Hi, we need a head core for our new talking plush pet: everything that sits inside the head under the fur, supplied as one finished unit. It has two round screens for eyes. The child talks to it, an online service answers over Wi-Fi, and it speaks. It should notice a hand on its forehead or chin, and it must hear the child without hearing itself. At the back it needs a talk button, a power switch and USB-C charging from a 5 V, 1.5 A charger. We plan 30,000 a year, for indoor play, so it needn't be waterproof.

The head pocket in the fur is 145 mm wide, 125 high and 105 deep, and the unit should stay under 350 g. Under the fur it must feel soft to hug, not like a box. The eyes sit 55 mm apart and should show at least 30 mm across. Our existing fur trim ring clips on round each eye with four hooks, 7 mm wide and 1 mm thick, on a 44 mm circle. They are a quarter turn apart, and the upper one on the nose side sits 57 degrees above level. We want 5 hours of play on a charge and a full charge overnight. It has to take the 110 N press of EN 71-1 on the crown and on either eye, and a 50 N shove on the charging socket or talk button. No child may pull an eye off, or get at the battery without a tool, but our repair centre must be able to swap the battery.

The maker is a plastics and rubber moulder with a small electronics line. Their tools for hard plastic are plain two-part ones with no side actions, and they can't make flexible circuits.

## Design

**What a hug and a shove ask for**

Nothing here is driven, so the loads come from hands. There are three cases: 110 N on the crown, 110 N on one eye, and 50 N pushed into the back at the socket or button. The screen glass and the talk switch must stay out of all three paths.

Energy sets the cell. I estimate a mean draw of 0.3 A at 3.7 V, or 1.1 W, so five hours take 5.5 Wh. A bought 3.7 V, 1,800 mAh lithium-polymer cell holds 6.7 Wh. The toy sleeps with about a twelfth left, so 6.1 Wh is usable, or 5.5 hours.

**A hard core in a soft skin**

One hard shell at full head size would be simple, but it would feel like the box we were told to avoid. Loose stuffing could creep over the eyes and the touch areas. I choose a rigid core of 117 x 99 mm inside a silicone cover of 130 x 113 mm.

The core splits into front and back at its widest section. A left and right split would put a seam between the eyes, and the eye recesses would need side actions. With the front and back split, every opening lies along the line of sight, which is also the mould's pull. Both shells have 2 mm walls and meet in a stepped lip. Four screws enter from the front through wells that are open to the outside, so they mould without slides. The soft cover then hides the screws.

**Eyes that fill their frames**

A 1.28-inch round panel lights a 32.4 mm circle. Behind a flat window, that circle would leave a dark edge inside the 34 mm eye. A solid polycarbonate dome with a flat back solves this. Its radius is 31.4 mm, so its focal length is 31.4 / 0.59, about 53 mm. At this distance it enlarges the image about 1.15 times, to 37 mm.

The dome stands on a ledge of the face plate, 3 mm in front of the glass. A 110 N press bears on about 100 mm² of ledge, or 1.1 MPa. Further out, the four hook windows take 30 mm from a 119 mm circumference. The rest, 89 x 2.5 mm, sees 0.5 MPa in shear. Bending of the whole plate governs. Three ribs tie the two recesses together, and I estimate that one eye bears 260 N for long periods, still to be tested.

Snap hooks could be prised open, and the ring round the lens is too narrow for screws. An ABS rim is therefore welded by ultrasound to the ABS face plate, over the lens's lip.

**Screens between two foams**

If the main board clamped the screens, the squeeze would depend on how the board bends. A separate ABS carrier holds them instead. Each screen lies between two foam rings, squeezed from 1.5 to 1.0 mm. Four lugs an eye bear on the back of the recess. If the face gives, the carrier follows and the room for the glass stays the same. The main board, 80 x 39 mm, has the Wi-Fi radio on it and stands on 9 mm posts behind the carrier.

**Hearing the child and not itself**

The microphone sits behind a 2 mm pinhole between the eyes, sealed by a silicone boot that is squeezed from 6.6 to 5.5 mm. The speaker, 28 mm and 1.5 W, fires out of the back. A closed cup behind it keeps its rear sound out of the head.

**Touch on a domed forehead**

A flexible circuit would be the usual electrode, but the maker can't produce one. I use 0.35 mm copper foil, blanked, pressed to the curve and coated. With its adhesive it lies flush in a field 0.4 mm deep. A short tail enters a slot, and a bought flat cable is soldered to it.

**A back panel with too little room**

The flat back is 56 x 48.5 mm. The speaker takes 28 mm of the height and the port board 15. The cell, laid flat, would need another 34.5. In the middle of the head it would need its own frame and would block the leads. So it stands edge-on below the port board, in a bay of 54.4 x 12.7 mm. With draft, that leaves 1.0 to 1.2 mm a side for foam and swelling. Sharp corners in this room could start a crack right beside the cell, so those of the bay, its lead notch and the cell cover are rounded to 0.5 mm. Foam holds the cell 2 mm off both ends, so the rounding takes nothing from its room to swell. The rear shell and cell cover are flame-retardant ABS.

The USB socket stands on the port board, with a screw 8.5 mm to each side. A 50 N push over that 17 mm span gives 50 x 17 / 4 = 212 N·mm. On a section of 15 x 1.6 mm this is 33 MPa. With only the outer screws, 53 mm apart, it would be three times that. Each near screw carries a little over 25 N.

The talk button clicks after 1.2 mm. At 1.5 mm its skirt lands on the board, so a hard press bypasses the switch. The power switch, a slider, lies on the other side of the socket.

**What the volume does to the pieces**

At 30,000 a year the plastics are injection moulded, with draft along one pull. The face plate is gated in a dimple on the nose, so the stub stands no higher than the face. Foams are die cut. The silicone cover is pressed round a mandrel that leaves through the face opening. All 20 screws are the same bought type, 2.2 x 8 mm, forming their own thread in moulded bosses.

**Putting it together and opening it again**

1. The lenses go into the face plate and the rims are welded over them.
2. With the plate face down, the microphone boot, the loaded carrier and the main board follow. The ribbons are latched.
3. Each touch pad, with its cable, goes in from the front.
4. The rear shell takes the speaker and cup, button, port board, cell and cell cover.
5. With both halves side by side, the keyed plugs go into the main board. A clip on the cell cover keeps the leads in order. Four screws close the core.
6. The cover is stretched on from behind. Its face opening grows by about 15% in girth on the way.

To change the cell, peel off the cover and undo four screws, unplug the cell, then undo two more.

**Check against the brief**

- **Size:** met. It is 130 x 113 x 94.3 mm, from the domes to the cover's rear edge, in a pocket of 145 x 125 x 105 mm.
- **Mass under 350 g:** the budget is 290 g and the estimate may reach 310 g. To be weighed. The soft cover is about a third of it.
- **Eyes:** met, 55 mm apart and 34 mm across, where at least 30 is asked.
- **Trim ring:** the hooks pass through; how well they catch behind the plate is to be tested. The windows are 7.5 mm wide. The tightest is the upper one on the nose side, where the rim's key leaves 0.2 mm behind the hook.
- **Five hours:** not shown yet. The sum gives 5.5 with a new cell, but the draw is an estimate, and a cell that has lost a tenth of its capacity falls just short. The draw must be measured and wear allowed for; a dimmer backlight or a larger cell may be needed.
- **Overnight charge:** 1,800 / 300 = 6 hours plus the taper, with the toy off. To be tested.
- **Charger:** met by calculation. The peak draw is 1.15 A of 1.5 A.
- **110 N on an eye:** estimated to hold. To be tested.
- **110 N on the crown:** to be tested. The cover's ribs may fold, and its wall then rests on the core. What the shells bear at their lip there must be worked out first.
- **50 N on socket and button:** board stress is low, 33 MPa at the socket and 50 x 18 / 4 / 6.4 = 35 MPa at the button, where FR4 bears over 300. The solder joints are to be tested.
- **Eye pull, Wi-Fi range, touch through fur, hearing over its own voice, softness:** to be tested. The cover leaves the face, 110 x 75 mm, and the back panel as bare hard plastic; if they feel hard through the fur, they need a soft layer too.
- **Battery:** met. It needs a screwdriver and can be replaced.
- **Tooling:** met. No hard moulding needs a side action, and no flexible circuit is made.

Weak spots: a fall straight onto a dome still relies on the fur to soften it, and a cracked rim or ledge could shed pieces that a child may swallow. Before release the whole toy, body included, must pass the drop test of EN 71-1 on each eye with nothing broken loose, and whatever breaks must be made stronger, at some cost in mass. Some inside corners in the carrier, speaker cup, cell cover and rear shell are sharp, and a drop test should look there first. Some of them lie close outside the lithium cell's room: at the foot of the bay's walls and screw posts, at the ties between them, in the pockets behind its floor, and round the ears and clip of the cell cover. These must be rounded before the tools are cut, clear of the screws and leads beside them. The model still has these corners sharp. The talk button sits level with its guard collar, so a fingertip must press 1.2 mm into an 11 mm mouth. That needs trying with children.

design.py (build123d, millimetres) builds the pieces and their assembly, and ends with product, the parts list, where each made piece names the folder of its shop programs. Its other words: bodies: what moves as one, the first standing still; joins: how the copies of a body hold; joints: a tree, each at 0 in the pose drawn; holds_by: the pair that keeps a setting, or hand, or load; stops: copies that meet at the end of a range; followers: pushed along until they touch; cables: drawn only; order: each copy with the way it comes from, and how far; show: about six seconds of the product at work; part_of: the larger machine; carries: the load of its use; yearly: how many are made in a year; spec: the ratings, loads, sizes and flows of such a product. Part 1 of 2:

FILE: design.py
"""Head core of a talking plush toy with two screen eyes.

The shells, the carrier and the touch pads have their origin on the face, midway between the eyes:
x across, y up, z forward. All other pieces stand on their own seat.
"""

import functools
import math

from build123d import *


# ---------------------------------------------------------------- the head's form
# A row is a section: z, half width, bottom, top, height of the widest line, fullness above, fullness below.
PARTING_ROW = (-42, 58.5, -40.4, 59, 2, 2.2, 2.35)
FACE_OPENING = (-11, 55, -35, 40.3, -2, 2.8, 2.15)
FACE_ROWS = (
    (0, 41, -20, 20.5, 0, 3.4, 3),
    (-0.7, 47, -24.5, 24.5, -0.5, 3.3, 2.7),
    (-2, 50.8, -27.5, 28, -1, 3.2, 2.5),
    (-5, 53.3, -31, 33, -1.5, 3, 2.3),
    FACE_OPENING,
    (-17, 56.1, -37.3, 46.3, -1.5, 2.6, 2.2),
    (-24, 57.1, -38.9, 52.4, -0.3, 2.4, 2.25),
    (-31, 57.8, -39.7, 56.5, 1.3, 2.26, 2.32),
    (-37, 58.3, -40.2, 58.6, 2, 2.2, 2.35),
    PARTING_ROW,
)
BACK_ROWS = (
    (-90, 28, -16, 32.5, 7, 2.7, 2.7),
    (-89, 33.5, -21, 36, 6.5, 2.6, 2.65),
    (-86, 39.5, -26.7, 40.5, 5.5, 2.5, 2.55),
    (-80, 46, -32.8, 46, 4, 2.35, 2.45),
    (-72, 51.5, -37, 51, 3, 2.25, 2.4),
    (-62, 55.5, -39.3, 55.5, 2, 2.2, 2.35),
    (-52, 57.8, -40.1, 58.1, 2, 2.2, 2.35),
    PARTING_ROW,
)
CROWN_ROW = (-44, 65, -43, 70, 3, 2, 2.25)
COVER_ROWS = (
    (-8, 55.8, -35.7, 41, -2, 2.8, 2.15),
    (-11, 57.8, -38, 45.4, -1.5, 2.6, 2.15),
    (-16, 60.4, -40.2, 52.3, -0.5, 2.4, 2.2),
    (-23, 62.7, -41.8, 60.3, 1, 2.15, 2.2),
    (-33, 64.4, -42.8, 67.5, 2.5, 2.05, 2.25),
    CROWN_ROW,
    (-56, 63.9, -42.8, 68.2, 3, 2, 2.25),
    (-68, 59.6, -41.4, 62.8, 3, 2.05, 2.3),
    (-79, 52, -36.8, 54, 4, 2.2, 2.4),
    (-87, 42.6, -29.3, 44.3, 5.5, 2.4, 2.5),
    (-92, 31.5, -19.3, 35.3, 6.5, 2.6, 2.65),
)
BACK_OPENING = (-92, 30, -17.5, 33.8, 6.5, 2.6, 2.65)
PARTING, BACK = PARTING_ROW[0], BACK_ROWS[0][0]
EYE_HEIGHT = -CROWN_ROW[2]
WALL, THIN_WALL, RIB, DRAFT = 2, 1.6, 1.2, 0.6
PANEL = BACK + WALL
IN_WALL = 0.6  # ribs and bosses end this far under the outer surface
LEAD_IN, PLAY = 0.3, 0.2  # the play is a side, between moulded pieces

# ---------------------------------------------------------------- soft cover
COVER_WALL, COVER_LIP_CHAMFER = 2.5, 0.6
NOTCH_MOUTH, NOTCH_FLOOR, NOTCH_CORNER = 8, 6, 1.2
NOTCH_PATH = ((-18, 54), (-30, 60), (-42, 63.5), (-80, 63.5))  # z, y of its floor
CROWN_RIBS, CROWN_RIB_PITCH, CROWN_RIB_FIRST, CROWN_RIB = 4, 7.4, 4.9, 2.8
CROWN_RIB_FRONT, CROWN_RIB_BACK = -21, -76
CHEEK_STEP, CHEEK_STEP_R, CHEEK_STEP_FLANKS = (46.4, -28.7), 4, (12, -125)  # its corner, and the ways that its flanks run out

# ---------------------------------------------------------------- face plate
EYE_X = 27.5
RECESS_MOUTH, RECESS_FLOOR_D, RECESS_FLOOR, RECESS_BLEND = 46, 43.5, -3.5, 1
LENS_SEAT, EYE_BORE, EYE_SEAT = -4, 33.4, -6  # the ledge that a lens stands on: its front, its bore and its back
WINDOW_WIDTH, WINDOW_ANGLE, WINDOW_REACH = 7.5, 57, (23.8, 23.8, 23, 25.3)  # the angle is the one toward the nose
NOSE_RIBS = ((-19.5, 34), (-14, 12), (19.5, 34))  # y and length; they tie the two recesses together past the windows
PINHOLE_D, PINHOLE_Y = 2, 11.5
DIMPLE_D, DIMPLE_DEPTH, DIMPLE_Y, GATE_PIP_D = 5, 0.7, -7.5, 1.8
FIELD_DEPTH = 0.4
BROW_FIELD = ((0, 22.4), (21, 22.4), (30.5, 21.5), (35, 27), (39.5, 33.8), (39.5, 65), (0, 65))
BROW_FIELD_BACK = -36
SLOT_WIDTH, BROW_SLOT, CHIN_SLOT = 12.4, (21.6, 24), (-25.6, -22.7)
WELLS = ((44, 34.3, 50), (33.6, -32.2, -58))  # x, y of the screw, and the way that its well opens
WELL_D, WELL_LEAN = 4.8, 2.2
LIP_HEIGHT, LIP_SKIRT = 2, 0.9

# ---------------------------------------------------------------- eyes
RIM_D, RIM_BORE, RIM_HEIGHT, RIM_KEY = 37.5, 34.3, 2.3, 21.3
WELD_RIDGE = 0.3  # the rim's energy director
WELD_FLASH = WELD_RIDGE ** 2 / PLAY  # how high its melt rises in the seat, round the rim's foot
LENS_D = 34
LENS_RISE, LENS_SIDE, LENS_LIP_D, LENS_LIP, LENS_PLAY = 5, 1.3, 35.4, 1, 0.1
LENS_FLAT = 17.2  # from the axis to a flat on the lip, under the rim, which leaves room for the gate's stub
LIT_D, SCREEN_D, SCREEN_THICK, SCREEN_LEDGE, SCREEN_LEDGE_WIDTH = 32.4, 35.6, 1.6, 20.3, 15  # 1.28-inch round panel, 35.6 x 38.1
RIBBON_WIDTH, RIBBON_THICK, RIBBON_Y, FILM_BEND = 6.5, 0.3, -21.9, 1.5
FOAM, FOAM_FITTED = 1.5, 1  # on both sides of a screen
GASKET_D, CUSHION_BORE, CUSHION_SEAT = 38.5, 29.6, 1.2
SCREEN_FRONT = EYE_SEAT - FOAM_FITTED
SCREEN_BACK = SCREEN_FRONT - SCREEN_THICK

# ---------------------------------------------------------------- touch pads
PAD_THICK = 0.35
PAD_GLUE, TAIL_WIDTH = 0.05, 11
TAIL_DEPTH, TAIL_LAP = -8, 3  # a pad's tail ends just behind its slot, where a flat cable is soldered to it
SLACK_FROM, SLACK_TO, SLACK = -14, -20, 4  # flat cables and ribbons bow outward between these depths
BROW_PAD = ((0, 23.8), (10, 24.7), (17, 27.6), (22, 31.7), (25.4, 36), (27.2, 41), (27.4, 46.5), (24, 51), (13, 54.3), (0, 55.5))
BROW_SLITS = (((16.5, 37.3), (24, 30.8)), ((17.5, 45.3), (29, 47)))  # from the round end outward
BROW_MIDDLE_SLIT = ((0, 46.5), (0, 57))
SLIT, SLIT_END_D, SLIT_CORNER = 1, 2, 1
CHIN_PAD = ((0, -26.4), (9, -25.9), (17, -24.7), (20.2, -25.2), (21.5, -27.7), (20.9, -30.6), (18, -32.4), (10, -33.9), (0, -34.5))
BROW_TAIL_Y, CHIN_TAIL_Y, BROW_TAIL_BEND, CHIN_TAIL_BEND = 22.2, -23.2, 1.4, 2

# ---------------------------------------------------------------- screws (ST2.2, for plastics)
SCREW_D, SCREW_HEAD_D, SCREW_HEAD, SCREW_TIP, SCREW_LENGTH = 2.2, 4.2, 1.8, 1.8, 8
PILOT_D, CLEAR_D, BOSS_D, PILOT_DEPTH, CORED_DEPTH = 1.75, 2.6, 4.4, 7, 11
PILOT_CUP_BORE, PILOT_CUP_D = 4.9, 7.4  # a cup that locates a piece on its boss

# ---------------------------------------------------------------- carrier and boards
CARRIER_FRONT = SCREEN_BACK - FOAM_FITTED - CUSHION_SEAT
CARRIER_BACK = CARRIER_FRONT - THIN_WALL
CARRIER_R = 24
CARRIER_SCREWS = [(s * x, y) for x, y in ((23, 28.5), (13.5, -26)) for s in (-1, 1)]
CARRIER_RIBS = ((-16, 87), (-8.5, 87), (-1, 87), (16, 87), (20, 60))  # y and length
CARRIER_RIB_HEIGHT, CHANNEL_WIDTH = 6, 8.2
LUG_ANGLE, LUG_REACH = 35, 22  # four lugs round each screen, between the windows
BOARD_THICK, BOARD_CORNER = 1.6, 2
MAIN_SIZE, MAIN_POST = (80, 39), 9
MAIN_FRONT = CARRIER_BACK - MAIN_POST
MAIN_SCREWS = [(x, y) for x in (-36.5, 36.5) for y in (-16, 16)]
MAIN_BACK = MAIN_FRONT - BOARD_THICK
MIC_SIZE, MIC_THICK, MIC_FRONT, MIC_MIDDLE, MIC_PORT_D = (12, 15), 1, -7.5, -3.5, 0.5
MIC_SOCKET_Y, MIC_LEDGE, MIC_CORNER = -6.3, 1, 1
BOOT_D, BOOT_BORE, BOOT_POCKET_D, BOOT_FLANGE_D, BOOT_FLANGE, BOOT_LENGTH = 5.4, 2.4, 6, 8, 1.4, 6.6
PORT_SIZE, PORT_Y, PORT_STANDOFF = (60, 15), -6, 6.2
PORT_SCREWS = [(s * x, y) for x, y in ((8.5, 0), (26.5, 4)) for s in (-1, 1)]  # on both sides of the USB socket and of each control
PORT_FACE = PANEL + PORT_STANDOFF
CONTROL_X = 17.5
LAMPS, LAMP_HOLE, LAMP_TUBE_D, LAMP_ROOM = [(-2.7, -5.6), (2.7, -5.6)], 2, 4, 1.7  # charging and full
PORT_RECESS, SLIDE_RECESS, RECESS_DEPTH = (13.2, 7.4), (10, 7.4), 0.8  # for the 12.35 x 6.5 body of a USB Type-C plug, and for a fingertip

# ---------------------------------------------------------------- sockets and switches
USB_SHELL, USB_MOUTH, USB_HEIGHT, USB_TONGUE = (8.94, 3.26), (8.34, 2.56), 7.5, (6.7, 0.7)  # USB Type-C receptacle
TACT_SIZE, TACT_BODY, TACT_HEIGHT, TACT_PLUNGER_D = 6.2, 2.6, 4.3, 2.9
TACT_TRAVEL, TACT_FULL = 0.8, 1.4  # to the click, and until the soft plunger is squeezed flat
SLIDE_BODY, SLIDE_KNOB, SLIDE_HEIGHT, SLIDE_TRAVEL = (8.6, 4.3, 4.7), 2, 8.7, 2
SLIDE_LEG_X, SLIDE_LEG_D = 4.1, 1.5
BUTTON_D, BUTTON_FLANGE_D, BUTTON_SKIRT_BORE, BUTTON_STEM_D, BUTTON_PROUD = 8, 12.4, 10.2, 2.6, 1.5
BUTTON_FREE, BUTTON_OVER = 0.4, 0.3  # idle stroke before the switch and overtravel after its click, which take up the scatter of switch, boss and cap
BUTTON_SHOULDER, BUTTON_STROKE = PORT_STANDOFF - TACT_HEIGHT - BUTTON_FREE, BUTTON_FREE + TACT_TRAVEL + BUTTON_OVER
COLLAR_D, COLLAR_MOUTH = 13.4, 11  # round the button, and as high
RIBBON_SOCKET, TAIL_SOCKET = (9.2, 5.6, 2), (15.3, 5.3, 2)  # flat-cable sockets: 12 ways at 0.5 and 10 ways at 1.0
FILM_SOCKET_Y, FILM_ENTRY, FILM_GRIP, FILM_PINCH = 15.8, 1, 3.5, 0.2  # the pinch is what the sprung contacts give
FILM_LEVEL, TAIL_END = MAIN_BACK - FILM_ENTRY, FILM_SOCKET_Y + TAIL_SOCKET[1] / 2 - FILM_GRIP
# JST sockets: ways, pitch, length, width, height, height with the plug
JST = {"Cell": (3, 2, 7.9, 4.5, 6, 8), "Speaker": (2, 2, 5.9, 4.5, 6, 8), "Port": (10, 1.25, 15.75, 4.25, 4.2, 7.3), "Mic": (5, 1, 7, 2.9, 4.25, 6.3)}
JST_WALL, JST_FLOOR, JST_KEY, JST_GRIP = 0.5, 1.2, 1, 0.04
MAIN_SOCKETS = {"Cell": (-29, -3), "Speaker": (-0.5, 5), "Port": (-13.5, -6), "Mic": (11, -5)}  # in the board's own x and y
PORT_SOCKET = (-19.8, -2.4)  # under the port board
PORT_SOCKET_TURN = 180  # way 1 then lies on the same side at both ends of the flat harness

# ---------------------------------------------------------------- speaker and cell
SPEAKER_D, SPEAKER_FLANGE, SPEAKER_CONE_D, SPEAKER_MAGNET_D, SPEAKER_HEIGHT, SPEAKER_Y = 28, 2.5, 22, 14, 5.2, 18
SPEAKER_FOAM, SPEAKER_FOAM_FITTED = 2, 1.35
SPEAKER_FRONT = PANEL + SPEAKER_FOAM_FITTED
TAG_Y, TAG_SIZE, SPEAKER_LEAD, LEAD_NOTCH = 9, (6, 2.5, 1.2), 1, (2.4, 1.2)
SPEAKER_RING, GRILLE_HOLE, GRILLE_PITCH = 5, 1.6, 3.3
CUP_SCREW_X, CUP_SEAT = 20.5, -76
CUP_RIM = SPEAKER_FRONT + SPEAKER_FLANGE
CELL_SIZE, CELL_Y = (52, 10.3, 34.5), -22.5  # size 103450 with its protection board
BAY_MOUTH, BAY_LEDGE, BAY_FLOOR, BAY_TOP, BAY_SCREW_X = (54.4, 12.7), -74, 1.8, -58, 33.5
BAY_ROUND = 0.5  # inside corners of the cell's room; less than the foam at its ends, so the cell stays clear of them
BAY_POCKETS, BAY_POCKET, BAY_POCKET_Y = 4, (12, 10.6), -23  # core the bay's floor out from behind, under the soft cover
CELL_PAD, CELL_FOAM, CELL_FOAM_FITTED = (44, 9), 3, 2  # on the cell's two edges
CELL_LINER, LINER_X = (9, 20), 14  # two on each face and one on each end; they give 1.2 mm a side for it to swell
EAR_RIB_Y, EAR_RIB_HEIGHT = 3, 4
CELL_BACK = BAY_LEDGE + CELL_FOAM_FITTED
CELL_FRONT = CELL_BACK + CELL_SIZE[2]
CELL_LEAD_X, CELL_LEAD_NOTCH = 22.7, (4.4, 5)
CLIP_FROM, CLIP_STEM, CLIP_TO, CLIP_GAP, CLIP_MOUTH, CLIP_HEIGHT = 4.4, 19.8, 26.2, 2.2, 1.1, 5  # holds the leads on the cell cover
COVER_SIDE = BAY_MOUTH[1] / 2 + THIN_WALL

ON_SEAT = (Align.CENTER, Align.CENTER, Align.MIN)
UNDER_SEAT = (Align.CENTER, Align.CENTER, Align.MAX)
EYES = [(-EYE_X, 0), (EYE_X, 0)]
SHELL_SCREWS = [(s * x, y, way if s > 0 else 180 - way) for x, y, way in WELLS for s in (-1, 1)]


# ================================================================ sculpted bodies
def ring(row, count=36):
    """Points round one section, from its widest line on."""
    z, half, bottom, top, mid, above, below = row
    points = []
    for k in range(count):
        c, s = math.cos(2 * math.pi * k / count), math.sin(2 * math.pi * k / count)
        power, high = (above, top - mid) if s > 0 else (below, mid - bottom)
        r = (abs(c) ** power + abs(s) ** power) ** (-1 / power)
        points.append(Vector(half * r * c, mid + high * r * s, z))
    return points


def loop(points, z=None):
    """A closed smooth wire through the points, laid flat at z if that is given."""
    points = [Vector(p.X, p.Y, p.Z if z is None else z) for p in points]
    return Wire([Edge.make_spline(points, periodic=True, parameters=list(range(len(points) + 1)))])


def even(rows, count):
    """Rows at even steps, on curves that pass through the given ones without overshoot."""
    steps = [math.hypot(b[0] - a[0], max(abs(v - u) for u, v in zip(a[1:4], b[1:4]))) for a, b in zip(rows, rows[1:])]
    rates = [[(v - u) / h for u, v in zip(a, b)] for a, b, h in zip(rows, rows[1:], steps)]
    slopes = [rates[0], *([2 * p * q / (p + q) if p * q > 0 else 0 for p, q in zip(a, b)] for a, b in zip(rates, rates[1:])), rates[-1]]
    out = []
    for i in range(count):
        s, k = i * sum(steps) / (count - 1), 0
        while k < len(steps) - 1 and s > steps[k]:
            s, k = s - steps[k], k + 1
        t, h = s / steps[k], steps[k]
        out.append([(1 + 2 * t) * (1 - t) ** 2 * a + t * (1 - t) ** 2 * h * p + t * t * (3 - 2 * t) * b + t * t * (t - 1) * h * q
                    for a, b, p, q in zip(rows[k], rows[k + 1], slopes[k], slopes[k + 1])])
    return out


@functools.cache
def skin(rows, inset=0, count=30):
    """The solid lofted through the rows, or the one that lies inset under its surface. A shell's room runs out past the parting."""
    rings = [ring(row) for row in even(rows, count)]
    inward = math.copysign(inset, rows[-1][0] - rows[0][0])
    sunk = []
    for j, points in enumerate(rings):
        before, after = rings[max(j - 1, 0)], rings[min(j + 1, count - 1)]
        sunk.append([p + (after[k] - before[k]).cross(points[(k + 1) % len(points)] - points[k - 1]).normalized() * inward for k, p in enumerate(points)])
    first, last = (sum(p.Z for p in points) / len(points) for points in (sunk[0], sunk[-1]))
    if rows[-1] == PARTING_ROW:
        first = rows[0][0] + inward
    return Solid.make_loft([loop(sunk[0], first), *map(loop, sunk[1:-1]), loop(sunk[-1], last)])


def outline(row, z, inset=0):
    """One section as a flat face at z, drawn in by inset."""
    points = ring(row)
    points = [p + (points[(k + 1) % len(points)] - points[k - 1]).cross(Vector(0, 0, -1)).normalized() * inset for k, p in enumerate(points)]
    return Face(loop(points[4:] + points[:4], z))


def both_sides(points):
    """A half outline that starts and ends on the middle line, with its mirror image."""
    return [*points, *((-x, y) for x, y in points[-2:0:-1])]


def level(z):
    return Plane.XY.offset(z)


def posts(places, top, foot, d=BOSS_D):
    """Round posts that widen by the draft from their free end at top to their foot."""
    with BuildPart() as made:
        with BuildSketch(level(top)):
            with Locations(*places):
                Circle(d / 2)
        extrude(amount=foot - top, taper=-DRAFT)
    return made.part


def pilots(places, top, depth):
    """Pilot holes with a lead-in; a negative depth goes toward the back."""
    with BuildPart() as made:
        with BuildSketch(level(top)):
            with Locations(*places):
                Circle(PILOT_D / 2)
        extrude(amount=depth, taper=DRAFT)
        with BuildSketch(level(top)):
            with Locations(*places):
                Circle(PILOT_D / 2 + LEAD_IN)
        extrude(amount=math.copysign(1.5 * LEAD_IN, depth), taper=45)
    return made.part


# ================================================================ face plate
def windows(x, z, more=0):
    """The four windows of the eye at x, for the hooks of a fur ring."""
    with BuildSketch(level(z)) as sketch:
        for k, reach in enumerate(WINDOW_REACH):
            angle = WINDOW_ANGLE + 90 * k
            with Locations(Location((x, 0), angle if x < 0 else 180 - angle)):
                with Locations((reach + more, 0)):
                    Rectangle(10, WINDOW_WIDTH + 2 * more, align=(Align.MAX, Align.CENTER))
    return sketch.sketch


def wells(more, seat):
    """Four screw wells, open to the outside, that lean in toward the face opening."""
    with BuildPart() as made:
        for x, y, way in SHELL_SCREWS:
            for z, lean, wider in ((seat, 0, 0), (FACE_OPENING[0] + 6, WELL_LEAN, 0.8)):
                with BuildSketch(level(z)):
                    with Locations(Location((x, y), way)):
                        with Locations((5 - lean, 0)):
                            SlotCenterToCenter(10, WELL_D + 2 * more + wider)
            loft(ruled=True)
    return made.part


def eye_recess():
    """The recess round one eye, with blended edges, and in it the flat seat of lens and rim."""
    seat = RIM_D / 2 + PLAY
    with BuildPart() as made:
        with BuildSketch(Plane.XZ):
            Polygon((0, EYE_SEAT), (EYE_BORE / 2, EYE_SEAT), (EYE_BORE / 2 + 0.05, LENS_SEAT),
                    (seat, LENS_SEAT), (seat + LEAD_IN, RECESS_FLOOR), (RECESS_FLOOR_D / 2, RECESS_FLOOR), (RECESS_MOUTH / 2, -0.15), (RECESS_MOUTH / 2 + 2, 0.4), (0, 0.4), align=None)
            fillet([vertices().sort_by_distance(corner)[0] for corner in ((RECESS_FLOOR_D / 2, RECESS_FLOOR), (RECESS_MOUTH / 2, 0))], RECESS_BLEND)
        revolve(axis=Axis.Z)
    return made.part


@functools.cache
def face_openings():
    """The eye windows, eye recesses and screw wells, which are sunk into the face or pass through it, from the front."""
    with BuildPart() as made:
        for x, _ in EYES:
            extrude(windows(x, EYE_SEAT), amount=0.3 - EYE_SEAT, taper=-1)
        with Locations(*((x, y, EYE_SEAT) for x, y in EYES)):  # the ledge runs on through the windows
            Cone(RIM_D / 2 + PLAY, RIM_D / 2, 1 - EYE_SEAT, align=ON_SEAT, mode=Mode.SUBTRACT)
        with Locations(*EYES):
            add(eye_recess())
        add(wells(0, PARTING + WALL))
    return made.part


@functools.cache
def make_face_plate():
    with BuildPart() as behind:
        with BuildSketch(level(EYE_SEAT)):
            with Locations(*EYES):
                Circle(RECESS_MOUTH / 2 + 1.4)
        extrude(amount=-EYE_SEAT, taper=-1)
        for x, _ in EYES:
            extrude(windows(x, EYE_SEAT, 1.5), amount=-EYE_SEAT, taper=-1)
        with BuildSketch(level(EYE_SEAT)):
            for y, length in NOSE_RIBS:
                with Locations((0, y)):
                    Rectangle(length, RIB)
        extrude(amount=-EYE_SEAT, taper=-DRAFT)
        add(posts(CARRIER_SCREWS, CARRIER_BACK, 0))
        add(posts([(0, PINHOLE_Y)], EYE_SEAT + 1, 0, BOOT_POCKET_D + 2.2))
        add(wells(THIN_WALL, PARTING))
        add(skin(FACE_ROWS, IN_WALL), mode=Mode.INTERSECT)
    with BuildPart() as fields:
        with BuildSketch(level(BROW_FIELD_BACK)):
            Polygon(*both_sides(BROW_FIELD), align=None)
        extrude(amount=40)
        with BuildSketch(level(-15)):
            with Locations((0, -30.2)):
                RectangleRounded(2 * max(x for x, _ in CHIN_PAD) + 1.4, 12.4, 3.5)
        extrude(amount=20)
        add(skin(FACE_ROWS, FIELD_DEPTH), mode=Mode.SUBTRACT)
    with BuildPart() as plate:
        add(skin(FACE_ROWS))
        add(skin(FACE_ROWS, WALL), mode=Mode.SUBTRACT)
        extrude(outline(PARTING_ROW, PARTING, LIP_SKIRT), amount=LIP_HEIGHT + 0.2, dir=(0, 0, 1), mode=Mode.SUBTRACT)
        add(behind.part)
        add(fields.part, mode=Mode.SUBTRACT)
        add(face_openings(), mode=Mode.SUBTRACT)
        with BuildSketch():
            for low, high in (BROW_SLOT, CHIN_SLOT):
                with Locations((0, (low + high) / 2)):
                    Rectangle(SLOT_WIDTH, high - low)
        extrude(amount=5, both=True, mode=Mode.SUBTRACT)
        with Locations((0, PINHOLE_Y, -WALL)):
            Cylinder(BOOT_POCKET_D / 2, 5, align=UNDER_SEAT, mode=Mode.SUBTRACT)
            Cylinder(PINHOLE_D / 2, 3, align=ON_SEAT, mode=Mode.SUBTRACT)
        dimple_r = (DIMPLE_D ** 2 / 4 + DIMPLE_DEPTH ** 2) / (2 * DIMPLE_DEPTH)
        with Locations((0, DIMPLE_Y, dimple_r - DIMPLE_DEPTH)):
            Sphere(dimple_r, rotation=(90, 0, 0), mode=Mode.SUBTRACT)
        with Locations((0, DIMPLE_Y, 0)):  # the gate's pip
            Cylinder(GATE_PIP_D / 2, 1, align=UNDER_SEAT)
        add(pilots(CARRIER_SCREWS, CARRIER_BACK, PILOT_DEPTH), mode=Mode.SUBTRACT)
        with Locations(*((x, y, PARTING) for x, y, _ in SHELL_SCREWS)):
            Cylinder(CLEAR_D / 2, 2 * WALL + 1, mode=Mode.SUBTRACT)
    return plate.part


# ================================================================ rear shell
def cell_room(depth):
    """One half of the cell's room, from its mouth up to a flat end with rounded corners."""
    with BuildPart() as made:
        with BuildSketch():
            RectangleRounded(*BAY_MOUTH, 1)
        extrude(amount=depth, taper=DRAFT)
        fillet(edges().group_by(Axis.Z)[-1], BAY_ROUND)
    return made.part


def back_recesses():
    """All that is sunk into the shell from behind: for the plug, for a fingertip at the slider, and under the cell's floor."""
    with BuildPart() as made:
        with BuildSketch(level(BACK + RECESS_DEPTH)):
            with Locations((0, PORT_Y)):
                RectangleRounded(*PORT_RECESS, 1.5)
            with Locations((-CONTROL_X, PORT_Y)):
                SlotOverall(*SLIDE_RECESS)
        extrude(amount=-WALL, taper=-5)
        with BuildSketch(level(BAY_LEDGE - BAY_FLOOR)):
            with Locations((0, BAY_POCKET_Y)):
                with GridLocations(BAY_POCKET[0] + THIN_WALL, 0, BAY_POCKETS, 1):
                    RectangleRounded(*BAY_POCKET, 1)
        extrude(amount=BACK - BAY_LEDGE, taper=-DRAFT)
    return made.part


@functools.cache
def make_rear_shell():
    cup_screws = [(s * CUP_SCREW_X, SPEAKER_Y) for s in (-1, 1)]
    port_screws, lamps = ([(x, PORT_Y + y) for x, y in places] for places in (PORT_SCREWS, LAMPS))
    bay_screws = [(s * BAY_SCREW_X, CELL_Y) for s in (-1, 1)]
    with BuildPart() as inside:
        with BuildSketch(level(BAY_TOP)):  # cell bay
            with Locations((0, CELL_Y)):
                RectangleRounded(BAY_MOUTH[0] + 2 * RIB, BAY_MOUTH[1] + 2 * RIB, 1 + RIB)
        extrude(amount=BACK - BAY_TOP, taper=-DRAFT)
        with BuildSketch(level(BAY_TOP - 2)):  # ties from the bay to its posts
            with Locations((0, CELL_Y)):
                Rectangle(2 * BAY_SCREW_X, 1)
        extrude(amount=BACK - BAY_TOP + 2, taper=-DRAFT)
        # its room, with a flat floor and a lead-in
        add(Pos(0, CELL_Y, BAY_TOP) * Rot(0, 180, 0) * cell_room(BAY_TOP - BAY_LEDGE), mode=Mode.SUBTRACT)
        with BuildSketch(level(BAY_TOP)):
            with Locations((0, CELL_Y)):
                RectangleRounded(BAY_MOUTH[0] + 2 * LEAD_IN, BAY_MOUTH[1] + 2 * LEAD_IN, 1 + LEAD_IN)
        extrude(amount=-1, taper=20, mode=Mode.SUBTRACT)
        half, deep = CELL_LEAD_NOTCH[0] / 2, CELL_LEAD_NOTCH[1]
        with BuildSketch(Plane.XZ.offset(-CELL_Y - BAY_MOUTH[1] / 2)):  # the notch that the cell's leads are laid in
            with Locations((CELL_LEAD_X, BAY_TOP)):
                Polygon((0.2 - half, -deep), (half - 0.2, -deep), (half, 0), (-half, 0), align=None)
            fillet(vertices().group_by(Axis.Y)[0], BAY_ROUND)
        extrude(amount=2 * RIB, both=True, mode=Mode.SUBTRACT)
        with BuildSketch(level(PANEL + SPEAKER_RING - 1)):  # ties from the speaker's ring to its posts
            with Locations((0, SPEAKER_Y)):
                Rectangle(2 * CUP_SCREW_X, 1)
        extrude(amount=-SPEAKER_RING - 1, taper=-DRAFT)
        add(posts([(0, SPEAKER_Y)], PANEL + SPEAKER_RING, BACK, SPEAKER_D + 0.6 + 2 * RIB))
        with Locations((0, SPEAKER_Y, PANEL + SPEAKER_RING)):
            Cone(SPEAKER_D / 2 + PLAY, SPEAKER_D / 2 + PLAY + 0.1, SPEAKER_RING + 2, align=UNDER_SEAT, mode=Mode.SUBTRACT)
            Cone(SPEAKER_D / 2 + PLAY, SPEAKER_D / 2 + PLAY + 0.1 + LEAD_IN, LEAD_IN + 0.1, align=UNDER_SEAT, mode=Mode.SUBTRACT)
        with BuildSketch(level(CUP_RIM)):  # the speaker's leads lie in this notch, and so clock it
            with Locations((0, SPEAKER_Y + SPEAKER_D / 2)):
                Rectangle(LEAD_NOTCH[0], 4 * RIB)
        extrude(amount=SPEAKER_RING, taper=-10, mode=Mode.SUBTRACT)
        add(posts(lamps, PORT_FACE - LAMP_ROOM, BACK, LAMP_TUBE_D))
        add(posts(cup_screws, CUP_SEAT, BACK))
        add(posts(port_screws, PORT_FACE, BACK))
        add(posts(bay_screws, BAY_TOP, BACK))
        with BuildSketch(level(PARTING)):  # bosses of the shell screws, joined to the wall
            for x, y, way in SHELL_SCREWS:
                with Locations(Location((x, y), way)):
                    with Locations((4, 0)):
                        SlotCenterToCenter(8, BOSS_D)
        extrude(amount=-36, taper=-DRAFT)
        add(skin(BACK_ROWS, IN_WALL), mode=Mode.INTERSECT)
    with BuildPart() as tongue:
        extrude(outline(PARTING_ROW, PARTING, LIP_SKIRT + PLAY) - outline(PARTING_ROW, PARTING, WALL - 0.05), amount=LIP_HEIGHT, dir=(0, 0, 1))
        add(wells(THIN_WALL + 0.3, PARTING - 1), mode=Mode.SUBTRACT)
    with BuildPart() as shell:
        add(skin(BACK_ROWS))
        add(skin(BACK_ROWS, WALL), mode=Mode.SUBTRACT)
        add(tongue.part)
        add(inside.part)
        with Locations((CONTROL_X, PORT_Y, BACK - BUTTON_PROUD)):  # the collar that guards the button
            Cone(COLLAR_D / 2, COLLAR_D / 2 + 0.4, BUTTON_PROUD + 1, align=ON_SEAT)
            Cone(COLLAR_MOUTH / 2, BUTTON_D / 2, BUTTON_PROUD, align=ON_SEAT, mode=Mode.SUBTRACT)
        with BuildSketch(level(BACK)):  # the lamps shine through two tubes
            with Locations(*lamps):
                Circle(LAMP_HOLE / 2 - 0.05)
        extrude(amount=PORT_FACE - BACK, taper=-DRAFT, mode=Mode.SUBTRACT)
        add(pilots([(x, y) for x, y, _ in SHELL_SCREWS[:2]], PARTING, -CORED_DEPTH), mode=Mode.SUBTRACT)
        add(pilots([(x, y) for x, y, _ in SHELL_SCREWS[2:]], PARTING, -PILOT_DEPTH - 2), mode=Mode.SUBTRACT)
        add(pilots(cup_screws, CUP_SEAT, -CORED_DEPTH), mode=Mode.SUBTRACT)
        add(pilots(port_screws, PORT_FACE, -PILOT_DEPTH), mode=Mode.SUBTRACT)
        add(pilots(bay_screws, BAY_TOP, -CORED_DEPTH), mode=Mode.SUBTRACT)
        with BuildSketch(level(BACK)):  # grille, port and controls
            with Locations((0, SPEAKER_Y)):
                Circle(GRILLE_HOLE / 2)
                for k in (1, 2, 3):
                    with PolarLocations(k * GRILLE_PITCH, 6 * k):
                        Circle(GRILLE_HOLE / 2)
            with Locations((0, PORT_Y)):
                SlotOverall(USB_SHELL[0] + 0.6, USB_SHELL[1] + 0.6)
            with Locations((CONTROL_X, PORT_Y)):
                Circle(BUTTON_D / 2 + PLAY)
            with Locations((-CONTROL_X, PORT_Y)):
                RectangleRounded(SLIDE_KNOB + SLIDE_TRAVEL + 0.8, SLIDE_KNOB + 0.8, 0.4)
        extrude(amount=WALL, both=True, mode=Mode.SUBTRACT)
        add(back_recesses(), mode=Mode.SUBTRACT)
    return shell.part


# ================================================================ soft cover
def notch(more=0):
    """The channel along the crown; with more, the web that lies round it."""
    flare = (NOTCH_MOUTH - NOTCH_FLOOR) / 2 / (CROWN_ROW[3] - NOTCH_PATH[-1][1])
    with BuildPart() as made:
        for z, y in NOTCH_PATH:
            with BuildSketch(level(z)):
                half, high = NOTCH_FLOOR / 2 + more / 2, 12
                Polygon((-half, y - more), (half, y - more), (half + flare * high, y + high), (-half - flare * high, y + high), align=None)
                fillet(vertices().group_by(Axis.Y)[0], NOTCH_CORNER + more / 2)
        loft(ruled=True)
    return made.part


def cheek_steps(more=0):
    """The steps under both cheeks; with more, the beads behind them, which bear on the core."""
    corner = Vector(CHEEK_STEP)
    upper, lower = (corner + Vector(20, 0).rotate(Axis.Z, angle) for angle in CHEEK_STEP_FLANKS)
    with BuildPart() as made:
        with BuildSketch(level(-12)):
            Polygon(corner, lower, (upper.X, lower.Y), upper, align=None)
            fillet(vertices().sort_by_distance(corner)[0], CHEEK_STEP_R)
            if more:
                offset(amount=more)
            mirror(about=Plane.YZ)
        extrude(amount=68, dir=(0, 0, -1))
    return made.part


@functools.cache
def make_soft_cover():
    with BuildPart() as ribs:
        with BuildSketch(level(CROWN_RIB_FRONT)):
            with Locations(*((s * (CROWN_RIB_FIRST + k * CROWN_RIB_PITCH), 55) for s in (-1, 1) for k in range(CROWN_RIBS))):
                Rectangle(CROWN_RIB, 40)
        extrude(amount=CROWN_RIB_BACK - CROWN_RIB_FRONT)
        add(notch(COVER_WALL))
        add(cheek_steps(COVER_WALL + 0.3))
        add(skin(COVER_ROWS, 1), mode=Mode.INTERSECT)
        add(skin(FACE_ROWS), mode=Mode.SUBTRACT)
        add(skin(BACK_ROWS), mode=Mode.SUBTRACT)
    with BuildPart() as cover:
        add(skin(COVER_ROWS))
        add(skin(COVER_ROWS, COVER_WALL), mode=Mode.SUBTRACT)
        add(ribs.part)
        for opening, end, inward in ((FACE_OPENING, COVER_ROWS[0][0], -1), (BACK_OPENING, COVER_ROWS[-1][0], 1)):
            loft([outline(opening, end - inward * 0.2, -COVER_LIP_CHAMFER), outline(opening, end + inward * COVER_LIP_CHAMFER), outline(opening, end + inward * 5)], ruled=True, mode=Mode.SUBTRACT)
        add(notch(), mode=Mode.SUBTRACT)
        add(cheek_steps(), mode=Mode.SUBTRACT)
    return cover.part


# ================================================================ touch pads
@functools.cache
def pad_form(tail_y, bend, under):
    """What lies beneath a pad's outer face (under = 0) or its inner face (under = its thickness): the sunk field, and the turn into the slot."""
    side, top = math.copysign(1, tail_y), PAD_GLUE + PAD_THICK - FIELD_DEPTH + 0.1
    wall = tail_y + side * under
    with BuildPart() as form:
        with BuildSketch(Plane.YZ):
            Polygon((wall, top - under), (side * 70, top - under), (side * 70, -41), (wall, -41), align=None)
            fillet(vertices().sort_by_distance((wall, top))[0], bend - under)
        extrude(amount=40, both=True)
        add(skin(FACE_ROWS, round(FIELD_DEPTH - PAD_GLUE - PAD_THICK + under, 2)), mode=Mode.INTERSECT)
    return form.part


def slack_run(y, end_y, end_z):
    """The corners of a film's way to its socket: it bows outward, so that its end can be drawn back and pushed in."""
    side = math.copysign(1, y)
    return [(y, SLACK_FROM), (y + side * SLACK, SLACK_TO), (y + side * SLACK, end_z), (side * end_y, end_z)]


def pad_outline(points):
    with BuildSketch() as sketch:
        with BuildLine():
            Spline(*both_sides(points), periodic=True)
        make_face()
    return sketch.sketch


def tail_outline(tail_y, root_y):
    """The strip from a pad into its slot."""
    end = tail_y - math.copysign(1, tail_y)
    with BuildSketch() as sketch:
        with Locations((0, (end + root_y) / 2)):
            Rectangle(TAIL_WIDTH, abs(root_y - end))
    return sketch.sketch


def slit_outline(start, end):
    with BuildSketch() as sketch:
        with Locations(start):
            Circle(SLIT_END_D / 2)
        SlotCenterPoint(((start[0] + end[0]) / 2, (start[1] + end[1]) / 2), end, SLIT)
    return sketch.sketch


def brow_slits():
    return [BROW_MIDDLE_SLIT, *(((s * a[0], a[1]), (s * b[0], b[1])) for a, b in BROW_SLITS for s in (-1, 1))]


def laid_film(shape, tail_y, bend):
    """A pad as it lies on the face, with its tail straight down its slot."""
    with BuildPart() as film:
        extrude(shape, amount=40, dir=(0, 0, -1))
        add(pad_form(tail_y, bend, 0), mode=Mode.INTERSECT)
        add(pad_form(tail_y, bend, PAD_THICK), mode=Mode.SUBTRACT)
        with Locations((0, tail_y, TAIL_DEPTH)):
            Box(SLOT_WIDTH, 1, 40, align=UNDER_SEAT, mode=Mode.SUBTRACT)
    return film.part


def forehead_shape():
    with BuildSketch() as shape:
        add(pad_outline(BROW_PAD))
        add(tail_outline(BROW_TAIL_Y, 30))
        for start, end in brow_slits():
            add(slit_outline(start, end), mode=Mode.SUBTRACT)
        fillet([corner for _, end in brow_slits() for corner in vertices().sort_by_distance(end)[:2]], SLIT_CORNER)
    return shape.sketch


def chin_shape():
    with BuildSketch() as shape:
        add(pad_outline(CHIN_PAD))
        add(tail_outline(CHIN_TAIL_Y, -30))
    return shape.sketch


@functools.cache
def make_forehead_pad():
    return laid_film(forehead_shape(), BROW_TAIL_Y, BROW_TAIL_BEND)


@functools.cache
def make_chin_pad():
    return laid_film(chin_shape(), CHIN_TAIL_Y, CHIN_TAIL_BEND)


def make_touch_lead(tail_y):
    """A flat cable from a pad's tail into its socket."""
    y, start = tail_y + math.copysign(PAD_THICK + RIBBON_THICK / 2, tail_y), TAIL_DEPTH + TAIL_LAP
    with BuildPart() as lead:
        with BuildLine(Plane.YZ) as path:
            FilletPolyline((y, start), *slack_run(y, TAIL_END, FILM_LEVEL), radius=FILM_BEND)
        with BuildSketch(level(start)):
            with Locations((0, y)):
                Rectangle(TAIL_WIDTH, RIBBON_THICK)
        sweep(path=path.line)
    return lead.part


# ================================================================ eyes
@functools.cache
def make_eye_rim(welded=True):
    """Goes over the lens's lip from the front and is welded into its seat; its key lies in the window toward the nose.
    As moulded it stands on its energy director. The weld melts that into a bead of flash, and so sinks the rim onto the lip."""
    r, bore, lip = RIM_D / 2, RIM_BORE / 2, LENS_LIP_D / 2 + LENS_PLAY
    weld = (r + lip) / 2
    flash = [(r + PLAY, 0), (r + PLAY, WELD_FLASH), (r, WELD_FLASH)]
    ridge = [(weld - WELD_RIDGE, 0), (weld, -WELD_RIDGE), (weld + WELD_RIDGE, 0), (r, 0)]
    with BuildPart() as rim:
        with BuildSketch(Plane.XZ):
            Polygon((bore, LENS_LIP), (lip, LENS_LIP), (lip, 0), *(flash if welded else ridge), (r - 0.05, RIM_HEIGHT), (bore + 0.05, RIM_HEIGHT), align=None)
            fillet(vertices().group_by(Axis.Y)[-1].sort_by(Axis.X)[-1], 0.8)
        revolve(axis=Axis.Z)
        with BuildSketch():
            Circle(RIM_KEY)
            Rectangle(RIM_KEY + 1, WINDOW_WIDTH - 2 * PLAY, align=(Align.MIN, Align.CENTER), mode=Mode.INTERSECT)
            Circle(r - 0.1, mode=Mode.SUBTRACT)
        extrude(amount=LENS_LIP)
    return rim.part


@functools.cache
def make_lens():
    """A solid dome, flat behind, with a focal length of 53 mm: it enlarges the screen 1.15 times, so that the iris fills it to the rim.
    It stands on a ledge of the face plate, which takes a blow on it."""
    r, top = LENS_D / 2, LENS_SIDE + LENS_RISE
    with BuildPart() as lens:
        with BuildSketch(Plane.XZ):
            with BuildLine():
                Polyline((0, top), (0, 0), (LENS_LIP_D / 2, 0), (LENS_LIP_D / 2, LENS_LIP), (r, LENS_LIP), (r, LENS_SIDE))
                TangentArc((0, top), (r, LENS_SIDE), tangent=(1, 0))
            make_face()
        revolve(axis=Axis.Z)
        with BuildSketch():  # the gate's flat
            with Locations((LENS_FLAT, 0)):
                Rectangle(LENS_LIP_D / 2 - LENS_FLAT + 1, LENS_LIP_D, align=(Align.MIN, Align.CENTER))
        extrude(amount=LENS_LIP, mode=Mode.SUBTRACT)
    return lens.part


def foam_ring(outside, inside, thick):
    with BuildPart() as foam:
        with BuildSketch():
            Circle(outside / 2)
            Circle(inside / 2, mode=Mode.SUBTRACT)
        extrude(amount=thick)
    return foam.part


def make_dust_gasket():
    return foam_ring(GASKET_D, LIT_D, FOAM)


def make_screen_cushion():
    return foam_ring(SCREEN_D, CUSHION_BORE, FOAM)


def make_screen():
    with BuildPart() as screen:
        with BuildSketch():
            Circle(SCREEN_D / 2)
            Rectangle(SCREEN_LEDGE_WIDTH, SCREEN_LEDGE, align=(Align.CENTER, Align.MAX))
        extrude(amount=SCREEN_THICK)
    return screen.part


def make_screen_ribbon():
    """From the screen's ledge back past the main board's edge and into its socket; it shares the screen's origin."""
    start = SCREEN_THICK / 2
    run = [(y, z - SCREEN_BACK) for y, z in slack_run(RIBBON_Y, FILM_SOCKET_Y + RIBBON_SOCKET[1] / 2 - FILM_GRIP, FILM_LEVEL)]
    with BuildPart() as ribbon:
        with BuildLine(Plane.YZ) as path:
            FilletPolyline((-SCREEN_LEDGE, start), (RIBBON_Y, start), *run, radius=FILM_BEND)
        with BuildSketch(Plane((0, -SCREEN_LEDGE, start), (1, 0, 0), (0, -1, 0))):
            Rectangle(RIBBON_WIDTH, RIBBON_THICK)
        sweep(path=path.line)
    return ribbon.part


def carrier_beams(width):
    """Behind each eye, from its upper screw to its lower one."""
    with BuildSketch() as sketch:
        for upper, lower in zip(CARRIER_SCREWS[:2], CARRIER_SCREWS[2:]):
            SlotCenterPoint((Vector(upper) + Vector(lower)) / 2, upper, width)
    return sketch.sketch

@functools.cache
def make_screen_carrier():
    """Holds both screens and the microphone board against their seals, and carries the main board.
    Its lugs bear on the back of each eye's recess, so the room of glass and foams stays the same when the face gives."""
    mic_y = PINHOLE_Y + MIC_MIDDLE
    with BuildPart() as carrier:
        with BuildSketch(level(CARRIER_BACK)):
            SlotCenterToCenter(2 * EYE_X, 2 * CARRIER_R)
            add(carrier_beams(CHANNEL_WIDTH + 0.4))
            with Locations((0, BROW_TAIL_Y - 1)):
                Rectangle(TAIL_WIDTH + 2, 10, align=(Align.CENTER, Align.MIN), mode=Mode.SUBTRACT)
            with Locations((0, CHIN_TAIL_Y + 1)):
                Rectangle(TAIL_WIDTH + 2, 10, align=(Align.CENTER, Align.MAX), mode=Mode.SUBTRACT)
            with Locations(*((x, RIBBON_Y + 1) for x, _ in EYES)):
                Rectangle(RIBBON_WIDTH + 2, 10, align=(Align.CENTER, Align.MAX), mode=Mode.SUBTRACT)
        extrude(amount=THIN_WALL)
        with BuildSketch(level(SCREEN_FRONT)):  # pockets, keyed by the screens' ledges
            with Locations(*EYES):
                Circle(SCREEN_D / 2 + PLAY + RIB + 0.1)
                Circle(SCREEN_D / 2 + PLAY + 0.05, mode=Mode.SUBTRACT)
                Rectangle(SCREEN_LEDGE_WIDTH + 2 * PLAY, CARRIER_R, align=(Align.CENTER, Align.MAX), mode=Mode.SUBTRACT)
        extrude(amount=CARRIER_FRONT - SCREEN_FRONT, taper=-DRAFT)
        for top, inner in ((SCREEN_FRONT, SCREEN_D / 2 + RIB), (EYE_SEAT, GASKET_D / 2 + 2 * PLAY)):  # lugs, stepped round the gasket
            with BuildSketch(level(top)):
                for x, y in EYES:
                    with Locations((x, y)):
                        with PolarLocations(inner, 4, LUG_ANGLE if x < 0 else -LUG_ANGLE):
                            Rectangle(LUG_REACH - inner - (EYE_SEAT - top) / 4, THIN_WALL - (EYE_SEAT - top) / 4, align=(Align.MIN, Align.CENTER))
            extrude(amount=CARRIER_FRONT - top, taper=-DRAFT)
        with Locations(*((x, y, SCREEN_FRONT) for x, y in EYES)):
            Cone(SCREEN_D / 2, SCREEN_D / 2 + PLAY + LEAD_IN, PLAY + LEAD_IN, align=UNDER_SEAT, mode=Mode.SUBTRACT)
        with BuildSketch(level(CARRIER_FRONT)):  # the cushions' seats, as wide as the gaskets bear on the glass, so that both are squeezed alike
            with Locations(*EYES):
                Circle(SCREEN_D / 2 + 2 * PLAY)
                Circle(LIT_D / 2, mode=Mode.SUBTRACT)
        extrude(amount=CUSHION_SEAT)
        with BuildSketch(level(MIC_FRONT - 0.1)):  # seat of the microphone board
            with Locations((0, mic_y)):
                RectangleRounded(MIC_SIZE[0] + 2.3, MIC_SIZE[1] + 2.3, 2)
        extrude(amount=CARRIER_FRONT - MIC_FRONT, taper=-DRAFT)
        with BuildSketch(level(MIC_FRONT - MIC_THICK)):
            with Locations((0, mic_y)):
                RectangleRounded(MIC_SIZE[0] + 0.3, MIC_SIZE[1] + 0.3, MIC_CORNER)
        extrude(amount=MIC_THICK, mode=Mode.SUBTRACT)
        with BuildSketch(level(MIC_FRONT - MIC_THICK)):
            with Locations((0, mic_y)):
                RectangleRounded(MIC_SIZE[0] - 2 * MIC_LEDGE, MIC_SIZE[1] - 2 * MIC_LEDGE, 1)
        extrude(amount=-5, taper=-DRAFT, mode=Mode.SUBTRACT)
        with BuildSketch(level(CARRIER_BACK)):  # channels between the screws
            add(carrier_beams(CHANNEL_WIDTH))
            add(carrier_beams(CHANNEL_WIDTH - 2 * THIN_WALL), mode=Mode.SUBTRACT)
        extrude(amount=-CARRIER_RIB_HEIGHT, taper=DRAFT)
        with BuildSketch(level(CARRIER_BACK)):  # ribs from eye to eye
            for y, length in CARRIER_RIBS:
                with Locations((0, y)):
                    Rectangle(length, THIN_WALL)
        extrude(amount=-CARRIER_RIB_HEIGHT, taper=DRAFT)
        with Locations(*((x, y, CARRIER_BACK) for x, y in CARRIER_SCREWS)):  # cups over the face plate's bosses
            Cylinder(PILOT_CUP_D / 2, THIN_WALL, align=UNDER_SEAT)
            Cone(PILOT_CUP_BORE / 2, PILOT_CUP_BORE / 2 + LEAD_IN, THIN_WALL, align=ON_SEAT, mode=Mode.SUBTRACT)
            Cylinder(CLEAR_D / 2, THIN_WALL, align=UNDER_SEAT, mode=Mode.SUBTRACT)
        add(posts(MAIN_SCREWS, MAIN_FRONT, CARRIER_BACK))
        add(pilots(MAIN_SCREWS, MAIN_FRONT, MAIN_POST), mode=Mode.SUBTRACT)
    return carrier.part


# ================================================================ boards
def bare_board(size, thick, holes, middle=(0, 0), corner=BOARD_CORNER):
    """holes: x, y and diameter of each."""
    with BuildPart() as board:
        with BuildSketch():
            with Locations(middle):
                RectangleRounded(*size, corner)
            for x, y, d in holes:
                with Locations((x, y)):
                    Circle(d / 2, mode=Mode.SUBTRACT)
        extrude(amount=thick)
    return board.part


def make_main_board():
    return bare_board(MAIN_SIZE, BOARD_THICK, [(x, y, CLEAR_D) for x, y in MAIN_SCREWS])


def make_mic_board():
    """Its origin is the sound port."""
    return bare_board(MIC_SIZE, MIC_THICK, [(0, 0, MIC_PORT_D)], (0, MIC_MIDDLE), MIC_CORNER)


def make_port_board():
    return bare_board(PORT_SIZE, BOARD_THICK, [*((x, y, CLEAR_D) for x, y in PORT_SCREWS), *((CONTROL_X + s * SLIDE_LEG_X, 0, SLIDE_LEG_D) for s in (-1, 1))])


def make_mic_boot():
    """Seals the pinhole to the microphone's port."""
    with BuildPart() as boot:
        Cylinder(BOOT_FLANGE_D / 2, BOOT_FLANGE, align=ON_SEAT)
        Cone(BOOT_D / 2, BOOT_D / 2 - 0.05, BOOT_LENGTH, align=ON_SEAT)
        chamfer(edges().group_by(Axis.Z)[-1], LEAD_IN)
        Cylinder(BOOT_BORE / 2, BOOT_LENGTH, align=ON_SEAT, mode=Mode.SUBTRACT)
    return boot.part


def make_button_cap():
    """Its origin is the end of the stem, which pushes the tact switch. Its flange lies behind the rear panel,
    and its skirt lands on the port board after the click, so that a hard press goes past the switch."""
    top, skirt = BUTTON_SHOULDER + WALL + BUTTON_PROUD, PORT_STANDOFF - BUTTON_STROKE
    with BuildPart() as cap:
        with Locations((0, 0, BUTTON_SHOULDER - skirt)):
            Cone(BUTTON_FLANGE_D / 2 - 0.05, BUTTON_FLANGE_D / 2, skirt, align=ON_SEAT)
            Cone(BUTTON_SKIRT_BORE / 2, BUTTON_SKIRT_BORE / 2 - 0.05, skirt - RIB, align=ON_SEAT, mode=Mode.SUBTRACT)
        with Locations((0, 0, BUTTON_SHOULDER)):
            Cone(BUTTON_D / 2, BUTTON_D / 2 - 0.04, top - BUTTON_SHOULDER, align=ON_SEAT)
        fillet(edges().group_by(Axis.Z)[-1], 0.8)
        Cone(BUTTON_D / 2 - RIB, BUTTON_D / 2 - RIB - 0.05, top - THIN_WALL, align=ON_SEAT, mode=Mode.SUBTRACT)
        Cone(BUTTON_STEM_D / 2, BUTTON_STEM_D / 2 + 0.05, top - 1, align=ON_SEAT)
    return cap.part


# ================================================================ speaker and cell
def make_speaker_gasket():
    return foam_ring(SPEAKER_D, SPEAKER_CONE_D, SPEAKER_FOAM)


def make_speaker():
    with BuildPart() as speaker:
        Cylinder(SPEAKER_D / 2, SPEAKER_FLANGE, align=ON_SEAT)
        with Locations((0, 0, SPEAKER_FLANGE)):
            Cone(SPEAKER_CONE_D / 2, SPEAKER_MAGNET_D / 2, 0.8, align=ON_SEAT)
        Cylinder(SPEAKER_MAGNET_D / 2, SPEAKER_HEIGHT, align=ON_SEAT)
        with Locations((0, TAG_Y, SPEAKER_FLANGE)):  # solder tags
            Box(*TAG_SIZE, align=ON_SEAT)
        Cone(SPEAKER_CONE_D / 2, SPEAKER_MAGNET_D / 2, 1, align=ON_SEAT, mode=Mode.SUBTRACT)
    return speaker.part


def make_speaker_cup():
    """Stands with its rim on the speaker's frame, and closes the room behind it. It comes down over the leads, which fill a notch in its rim."""
    seat = CUP_SEAT - CUP_RIM
    with BuildPart() as cup:
        Cone(SPEAKER_D / 2 - 0.1, SPEAKER_D / 2, seat, align=ON_SEAT)
        chamfer(edges().group_by(Axis.Z)[0], LEAD_IN)
        with BuildSketch(level(seat)):
            Circle(SPEAKER_D / 2)
            SlotCenterToCenter(2 * CUP_SCREW_X, PILOT_CUP_D)
        extrude(amount=THIN_WALL)
        Cone(SPEAKER_D / 2 - 1.5, SPEAKER_D / 2 - 1.6, seat, align=ON_SEAT, mode=Mode.SUBTRACT)
        with BuildSketch(level(LEAD_NOTCH[1])):
            with Locations((0, SPEAKER_D / 2)):
                Rectangle(LEAD_NOTCH[0], 4 * RIB)
        extrude(amount=-LEAD_NOTCH[1], taper=-10, mode=Mode.SUBTRACT)
        with Locations(*((s * CUP_SCREW_X, 0, seat) for s in (-1, 1))):
            Cone(PILOT_CUP_D / 2 - 0.05, PILOT_CUP_D / 2, RIB, align=UNDER_SEAT)
            Cone(PILOT_CUP_BORE / 2 + LEAD_IN, PILOT_CUP_BORE / 2, RIB, align=UNDER_SEAT, mode=Mode.SUBTRACT)
            Cylinder(CLEAR_D / 2, THIN_WALL, align=ON_SEAT, mode=Mode.SUBTRACT)
    return cup.part


def make_cell():
    with BuildPart() as cell:
        Box(*CELL_SIZE, align=ON_SEAT)
        fillet(edges().filter_by(Axis.X), 1.5)
    return cell.part


def foam_pad(size, thick):
    with BuildPart() as pad:
        with BuildSketch():
            RectangleRounded(*size, 1)
        extrude(amount=thick)
    return pad.part


def make_cell_pad():
    return foam_pad(CELL_PAD, CELL_FOAM)


def make_cell_liner():
    return foam_pad(CELL_LINER, FOAM)


def make_cell_cover():
    """Stands on the bay's rim, and shuts the notch of the cell's leads. All leads of the rear shell are slid sideways into its clip."""
    room = CELL_FRONT + CELL_FOAM_FITTED - BAY_TOP
    with BuildPart() as cover:
        with BuildSketch():
            RectangleRounded(BAY_MOUTH[0] + 2 * THIN_WALL, 2 * COVER_SIDE, 1 + THIN_WALL)
        extrude(amount=room + THIN_WALL, taper=DRAFT)
        fillet(edges().group_by(Axis.Z)[-1], 1.2)
        with BuildSketch():
            SlotCenterToCenter(2 * BAY_SCREW_X, PILOT_CUP_D)
        extrude(amount=THIN_WALL)
        with BuildSketch(level(THIN_WALL)):  # ribs on the ears
            with GridLocations(0, 2 * EAR_RIB_Y, 1, 2):
                Rectangle(2 * BAY_SCREW_X, RIB)
        extrude(amount=EAR_RIB_HEIGHT, taper=DRAFT)
        with BuildSketch():  # the clip: a finger on a stem, with a nib at each end
            with Locations((CLIP_FROM, COVER_SIDE + CLIP_GAP)):
                Rectangle(CLIP_TO - CLIP_FROM, RIB, align=(Align.MIN, Align.MIN))
            with Locations((CLIP_STEM, COVER_SIDE - 1)):
                Rectangle(RIB, CLIP_GAP + 1, align=(Align.CENTER, Align.MIN))
            with Locations(*((x, COVER_SIDE + CLIP_MOUTH) for x in (CLIP_FROM + RIB / 2, CLIP_TO - RIB / 2))):
                Rectangle(RIB, CLIP_GAP - CLIP_MOUTH, align=(Align.CENTER, Align.MIN))
        extrude(amount=CLIP_HEIGHT, taper=DRAFT)
        add(cell_room(room), mode=Mode.SUBTRACT)
        with BuildSketch():
            RectangleRounded(BAY_MOUTH[0] + 2 * LEAD_IN, BAY_MOUTH[1] + 2 * LEAD_IN, 1 + LEAD_IN)
        extrude(amount=1, taper=20, mode=Mode.SUBTRACT)
        with Locations(*((s * BAY_SCREW_X, 0) for s in (-1, 1))):
            Cone(PILOT_CUP_D / 2 - 0.05, PILOT_CUP_D / 2, RIB, align=UNDER_SEAT)
            Cone(PILOT_CUP_BORE / 2 + LEAD_IN, PILOT_CUP_BORE / 2, RIB, align=UNDER_SEAT, mode=Mode.SUBTRACT)
            Cylinder(CLEAR_D / 2, THIN_WALL, align=ON_SEAT, mode=Mode.SUBTRACT)
    return cover.part


# ================================================================ bought parts
def make_screw():
    with BuildPart() as screw:
        with BuildSketch(Plane.XZ):
            Polygon((0, -SCREW_LENGTH), (0.2, -SCREW_LENGTH), (SCREW_D / 2, SCREW_TIP - SCREW_LENGTH), (SCREW_D / 2, 0), (SCREW_HEAD_D / 2, 0), (SCREW_HEAD_D / 2, 1), (1.4, SCREW_HEAD), (0, SCREW_HEAD), align=None)
        revolve(axis=Axis.Z)
        with BuildSketch(level(SCREW_HEAD)):
            Rectangle(2.2, 0.5)
            Rectangle(0.5, 2.2)
        extrude(amount=-1, mode=Mode.SUBTRACT)
    return screw.part


def make_film_socket(size, film_width):
    """A flat-cable socket with its latch shut and its mouth toward -y."""
    with BuildPart() as socket:
        Box(*size, align=ON_SEAT)
        with Locations((0, -size[1] / 2, FILM_ENTRY)):
            Box(film_width + 0.3, FILM_GRIP + 0.2, RIBBON_THICK - FILM_PINCH, align=(Align.CENTER, Align.MIN, Align.CENTER), mode=Mode.SUBTRACT)
    return socket.part


def plug_outline(kind, grip=0):
    _, _, length, width, _, _ = JST[kind]
    with BuildSketch(level(JST_FLOOR)) as sketch:
        Rectangle(length - 2 * JST_WALL + grip, width - 2 * JST_WALL + grip)
        Rectangle(JST_KEY, width / 2, align=(Align.CENTER, Align.MIN))
    return sketch.sketch


def make_socket(kind):
    _, _, length, width, height, _ = JST[kind]
    with BuildPart() as socket:
        Box(length, width, height, align=ON_SEAT)
        extrude(plug_outline(kind), amount=height, mode=Mode.SUBTRACT)
    return socket.part


def make_plug(kind):
    """Keyed by a rib; it shares its socket's origin."""
    _, _, length, width, _, mated = JST[kind]
    with BuildPart() as plug:
        extrude(plug_outline(kind, JST_GRIP), amount=mated - JST_FLOOR)
        with Locations((0, 0, mated)):
            Box(length, width, 1, align=UNDER_SEAT)
    return plug.part


def make_usb_socket():
    with BuildPart() as socket:
        with BuildSketch():
            SlotOverall(*USB_SHELL)
        extrude(amount=USB_HEIGHT)
        with BuildSketch(level(USB_HEIGHT)):
            SlotOverall(*USB_MOUTH)
        extrude(amount=-6.2, mode=Mode.SUBTRACT)
        Box(*USB_TONGUE, USB_HEIGHT - 1, align=ON_SEAT)
    return socket.part


def make_talk_switch():
    with BuildPart() as switch:
        Box(TACT_SIZE, TACT_SIZE, TACT_BODY, align=ON_SEAT)
        with Locations((0, 0, 2 - TACT_FULL)):
            Cylinder(TACT_PLUNGER_D / 2 + 0.05, TACT_BODY, align=ON_SEAT, mode=Mode.SUBTRACT)
    return switch.part


def make_talk_plunger():
    with BuildPart() as plunger:
        with Locations((0, 0, 2)):
            Cylinder(TACT_PLUNGER_D / 2, TACT_HEIGHT - 2, align=ON_SEAT)
    return plunger.part


def make_power_switch():
    with BuildPart() as switch:
        Box(*SLIDE_BODY, align=ON_SEAT)
        with Locations((0, 0, 2)):
            Box(2 * SLIDE_KNOB + SLIDE_TRAVEL, SLIDE_KNOB + 1.1, 2, align=ON_SEAT, mode=Mode.SUBTRACT)
            Box(SLIDE_KNOB + SLIDE_TRAVEL + 0.2, SLIDE_KNOB + 0.1, 3, align=ON_SEAT, mode=Mode.SUBTRACT)
    return switch.part


def make_power_slider():
    with BuildPart() as slider:
        with Locations((0, 0, 2)):
            Box(2 * SLIDE_KNOB, SLIDE_KNOB + 1, 2, align=ON_SEAT)
            Box(SLIDE_KNOB, SLIDE_KNOB, SLIDE_HEIGHT - 2, align=ON_SEAT)
    return slider.part


# ================================================================ places
HEAD = Location((0, CROWN_ROW[0], EYE_HEIGHT), (90, 0, 0))
FRONT, REAR = [0, -1, 0], [0, 1, 0]
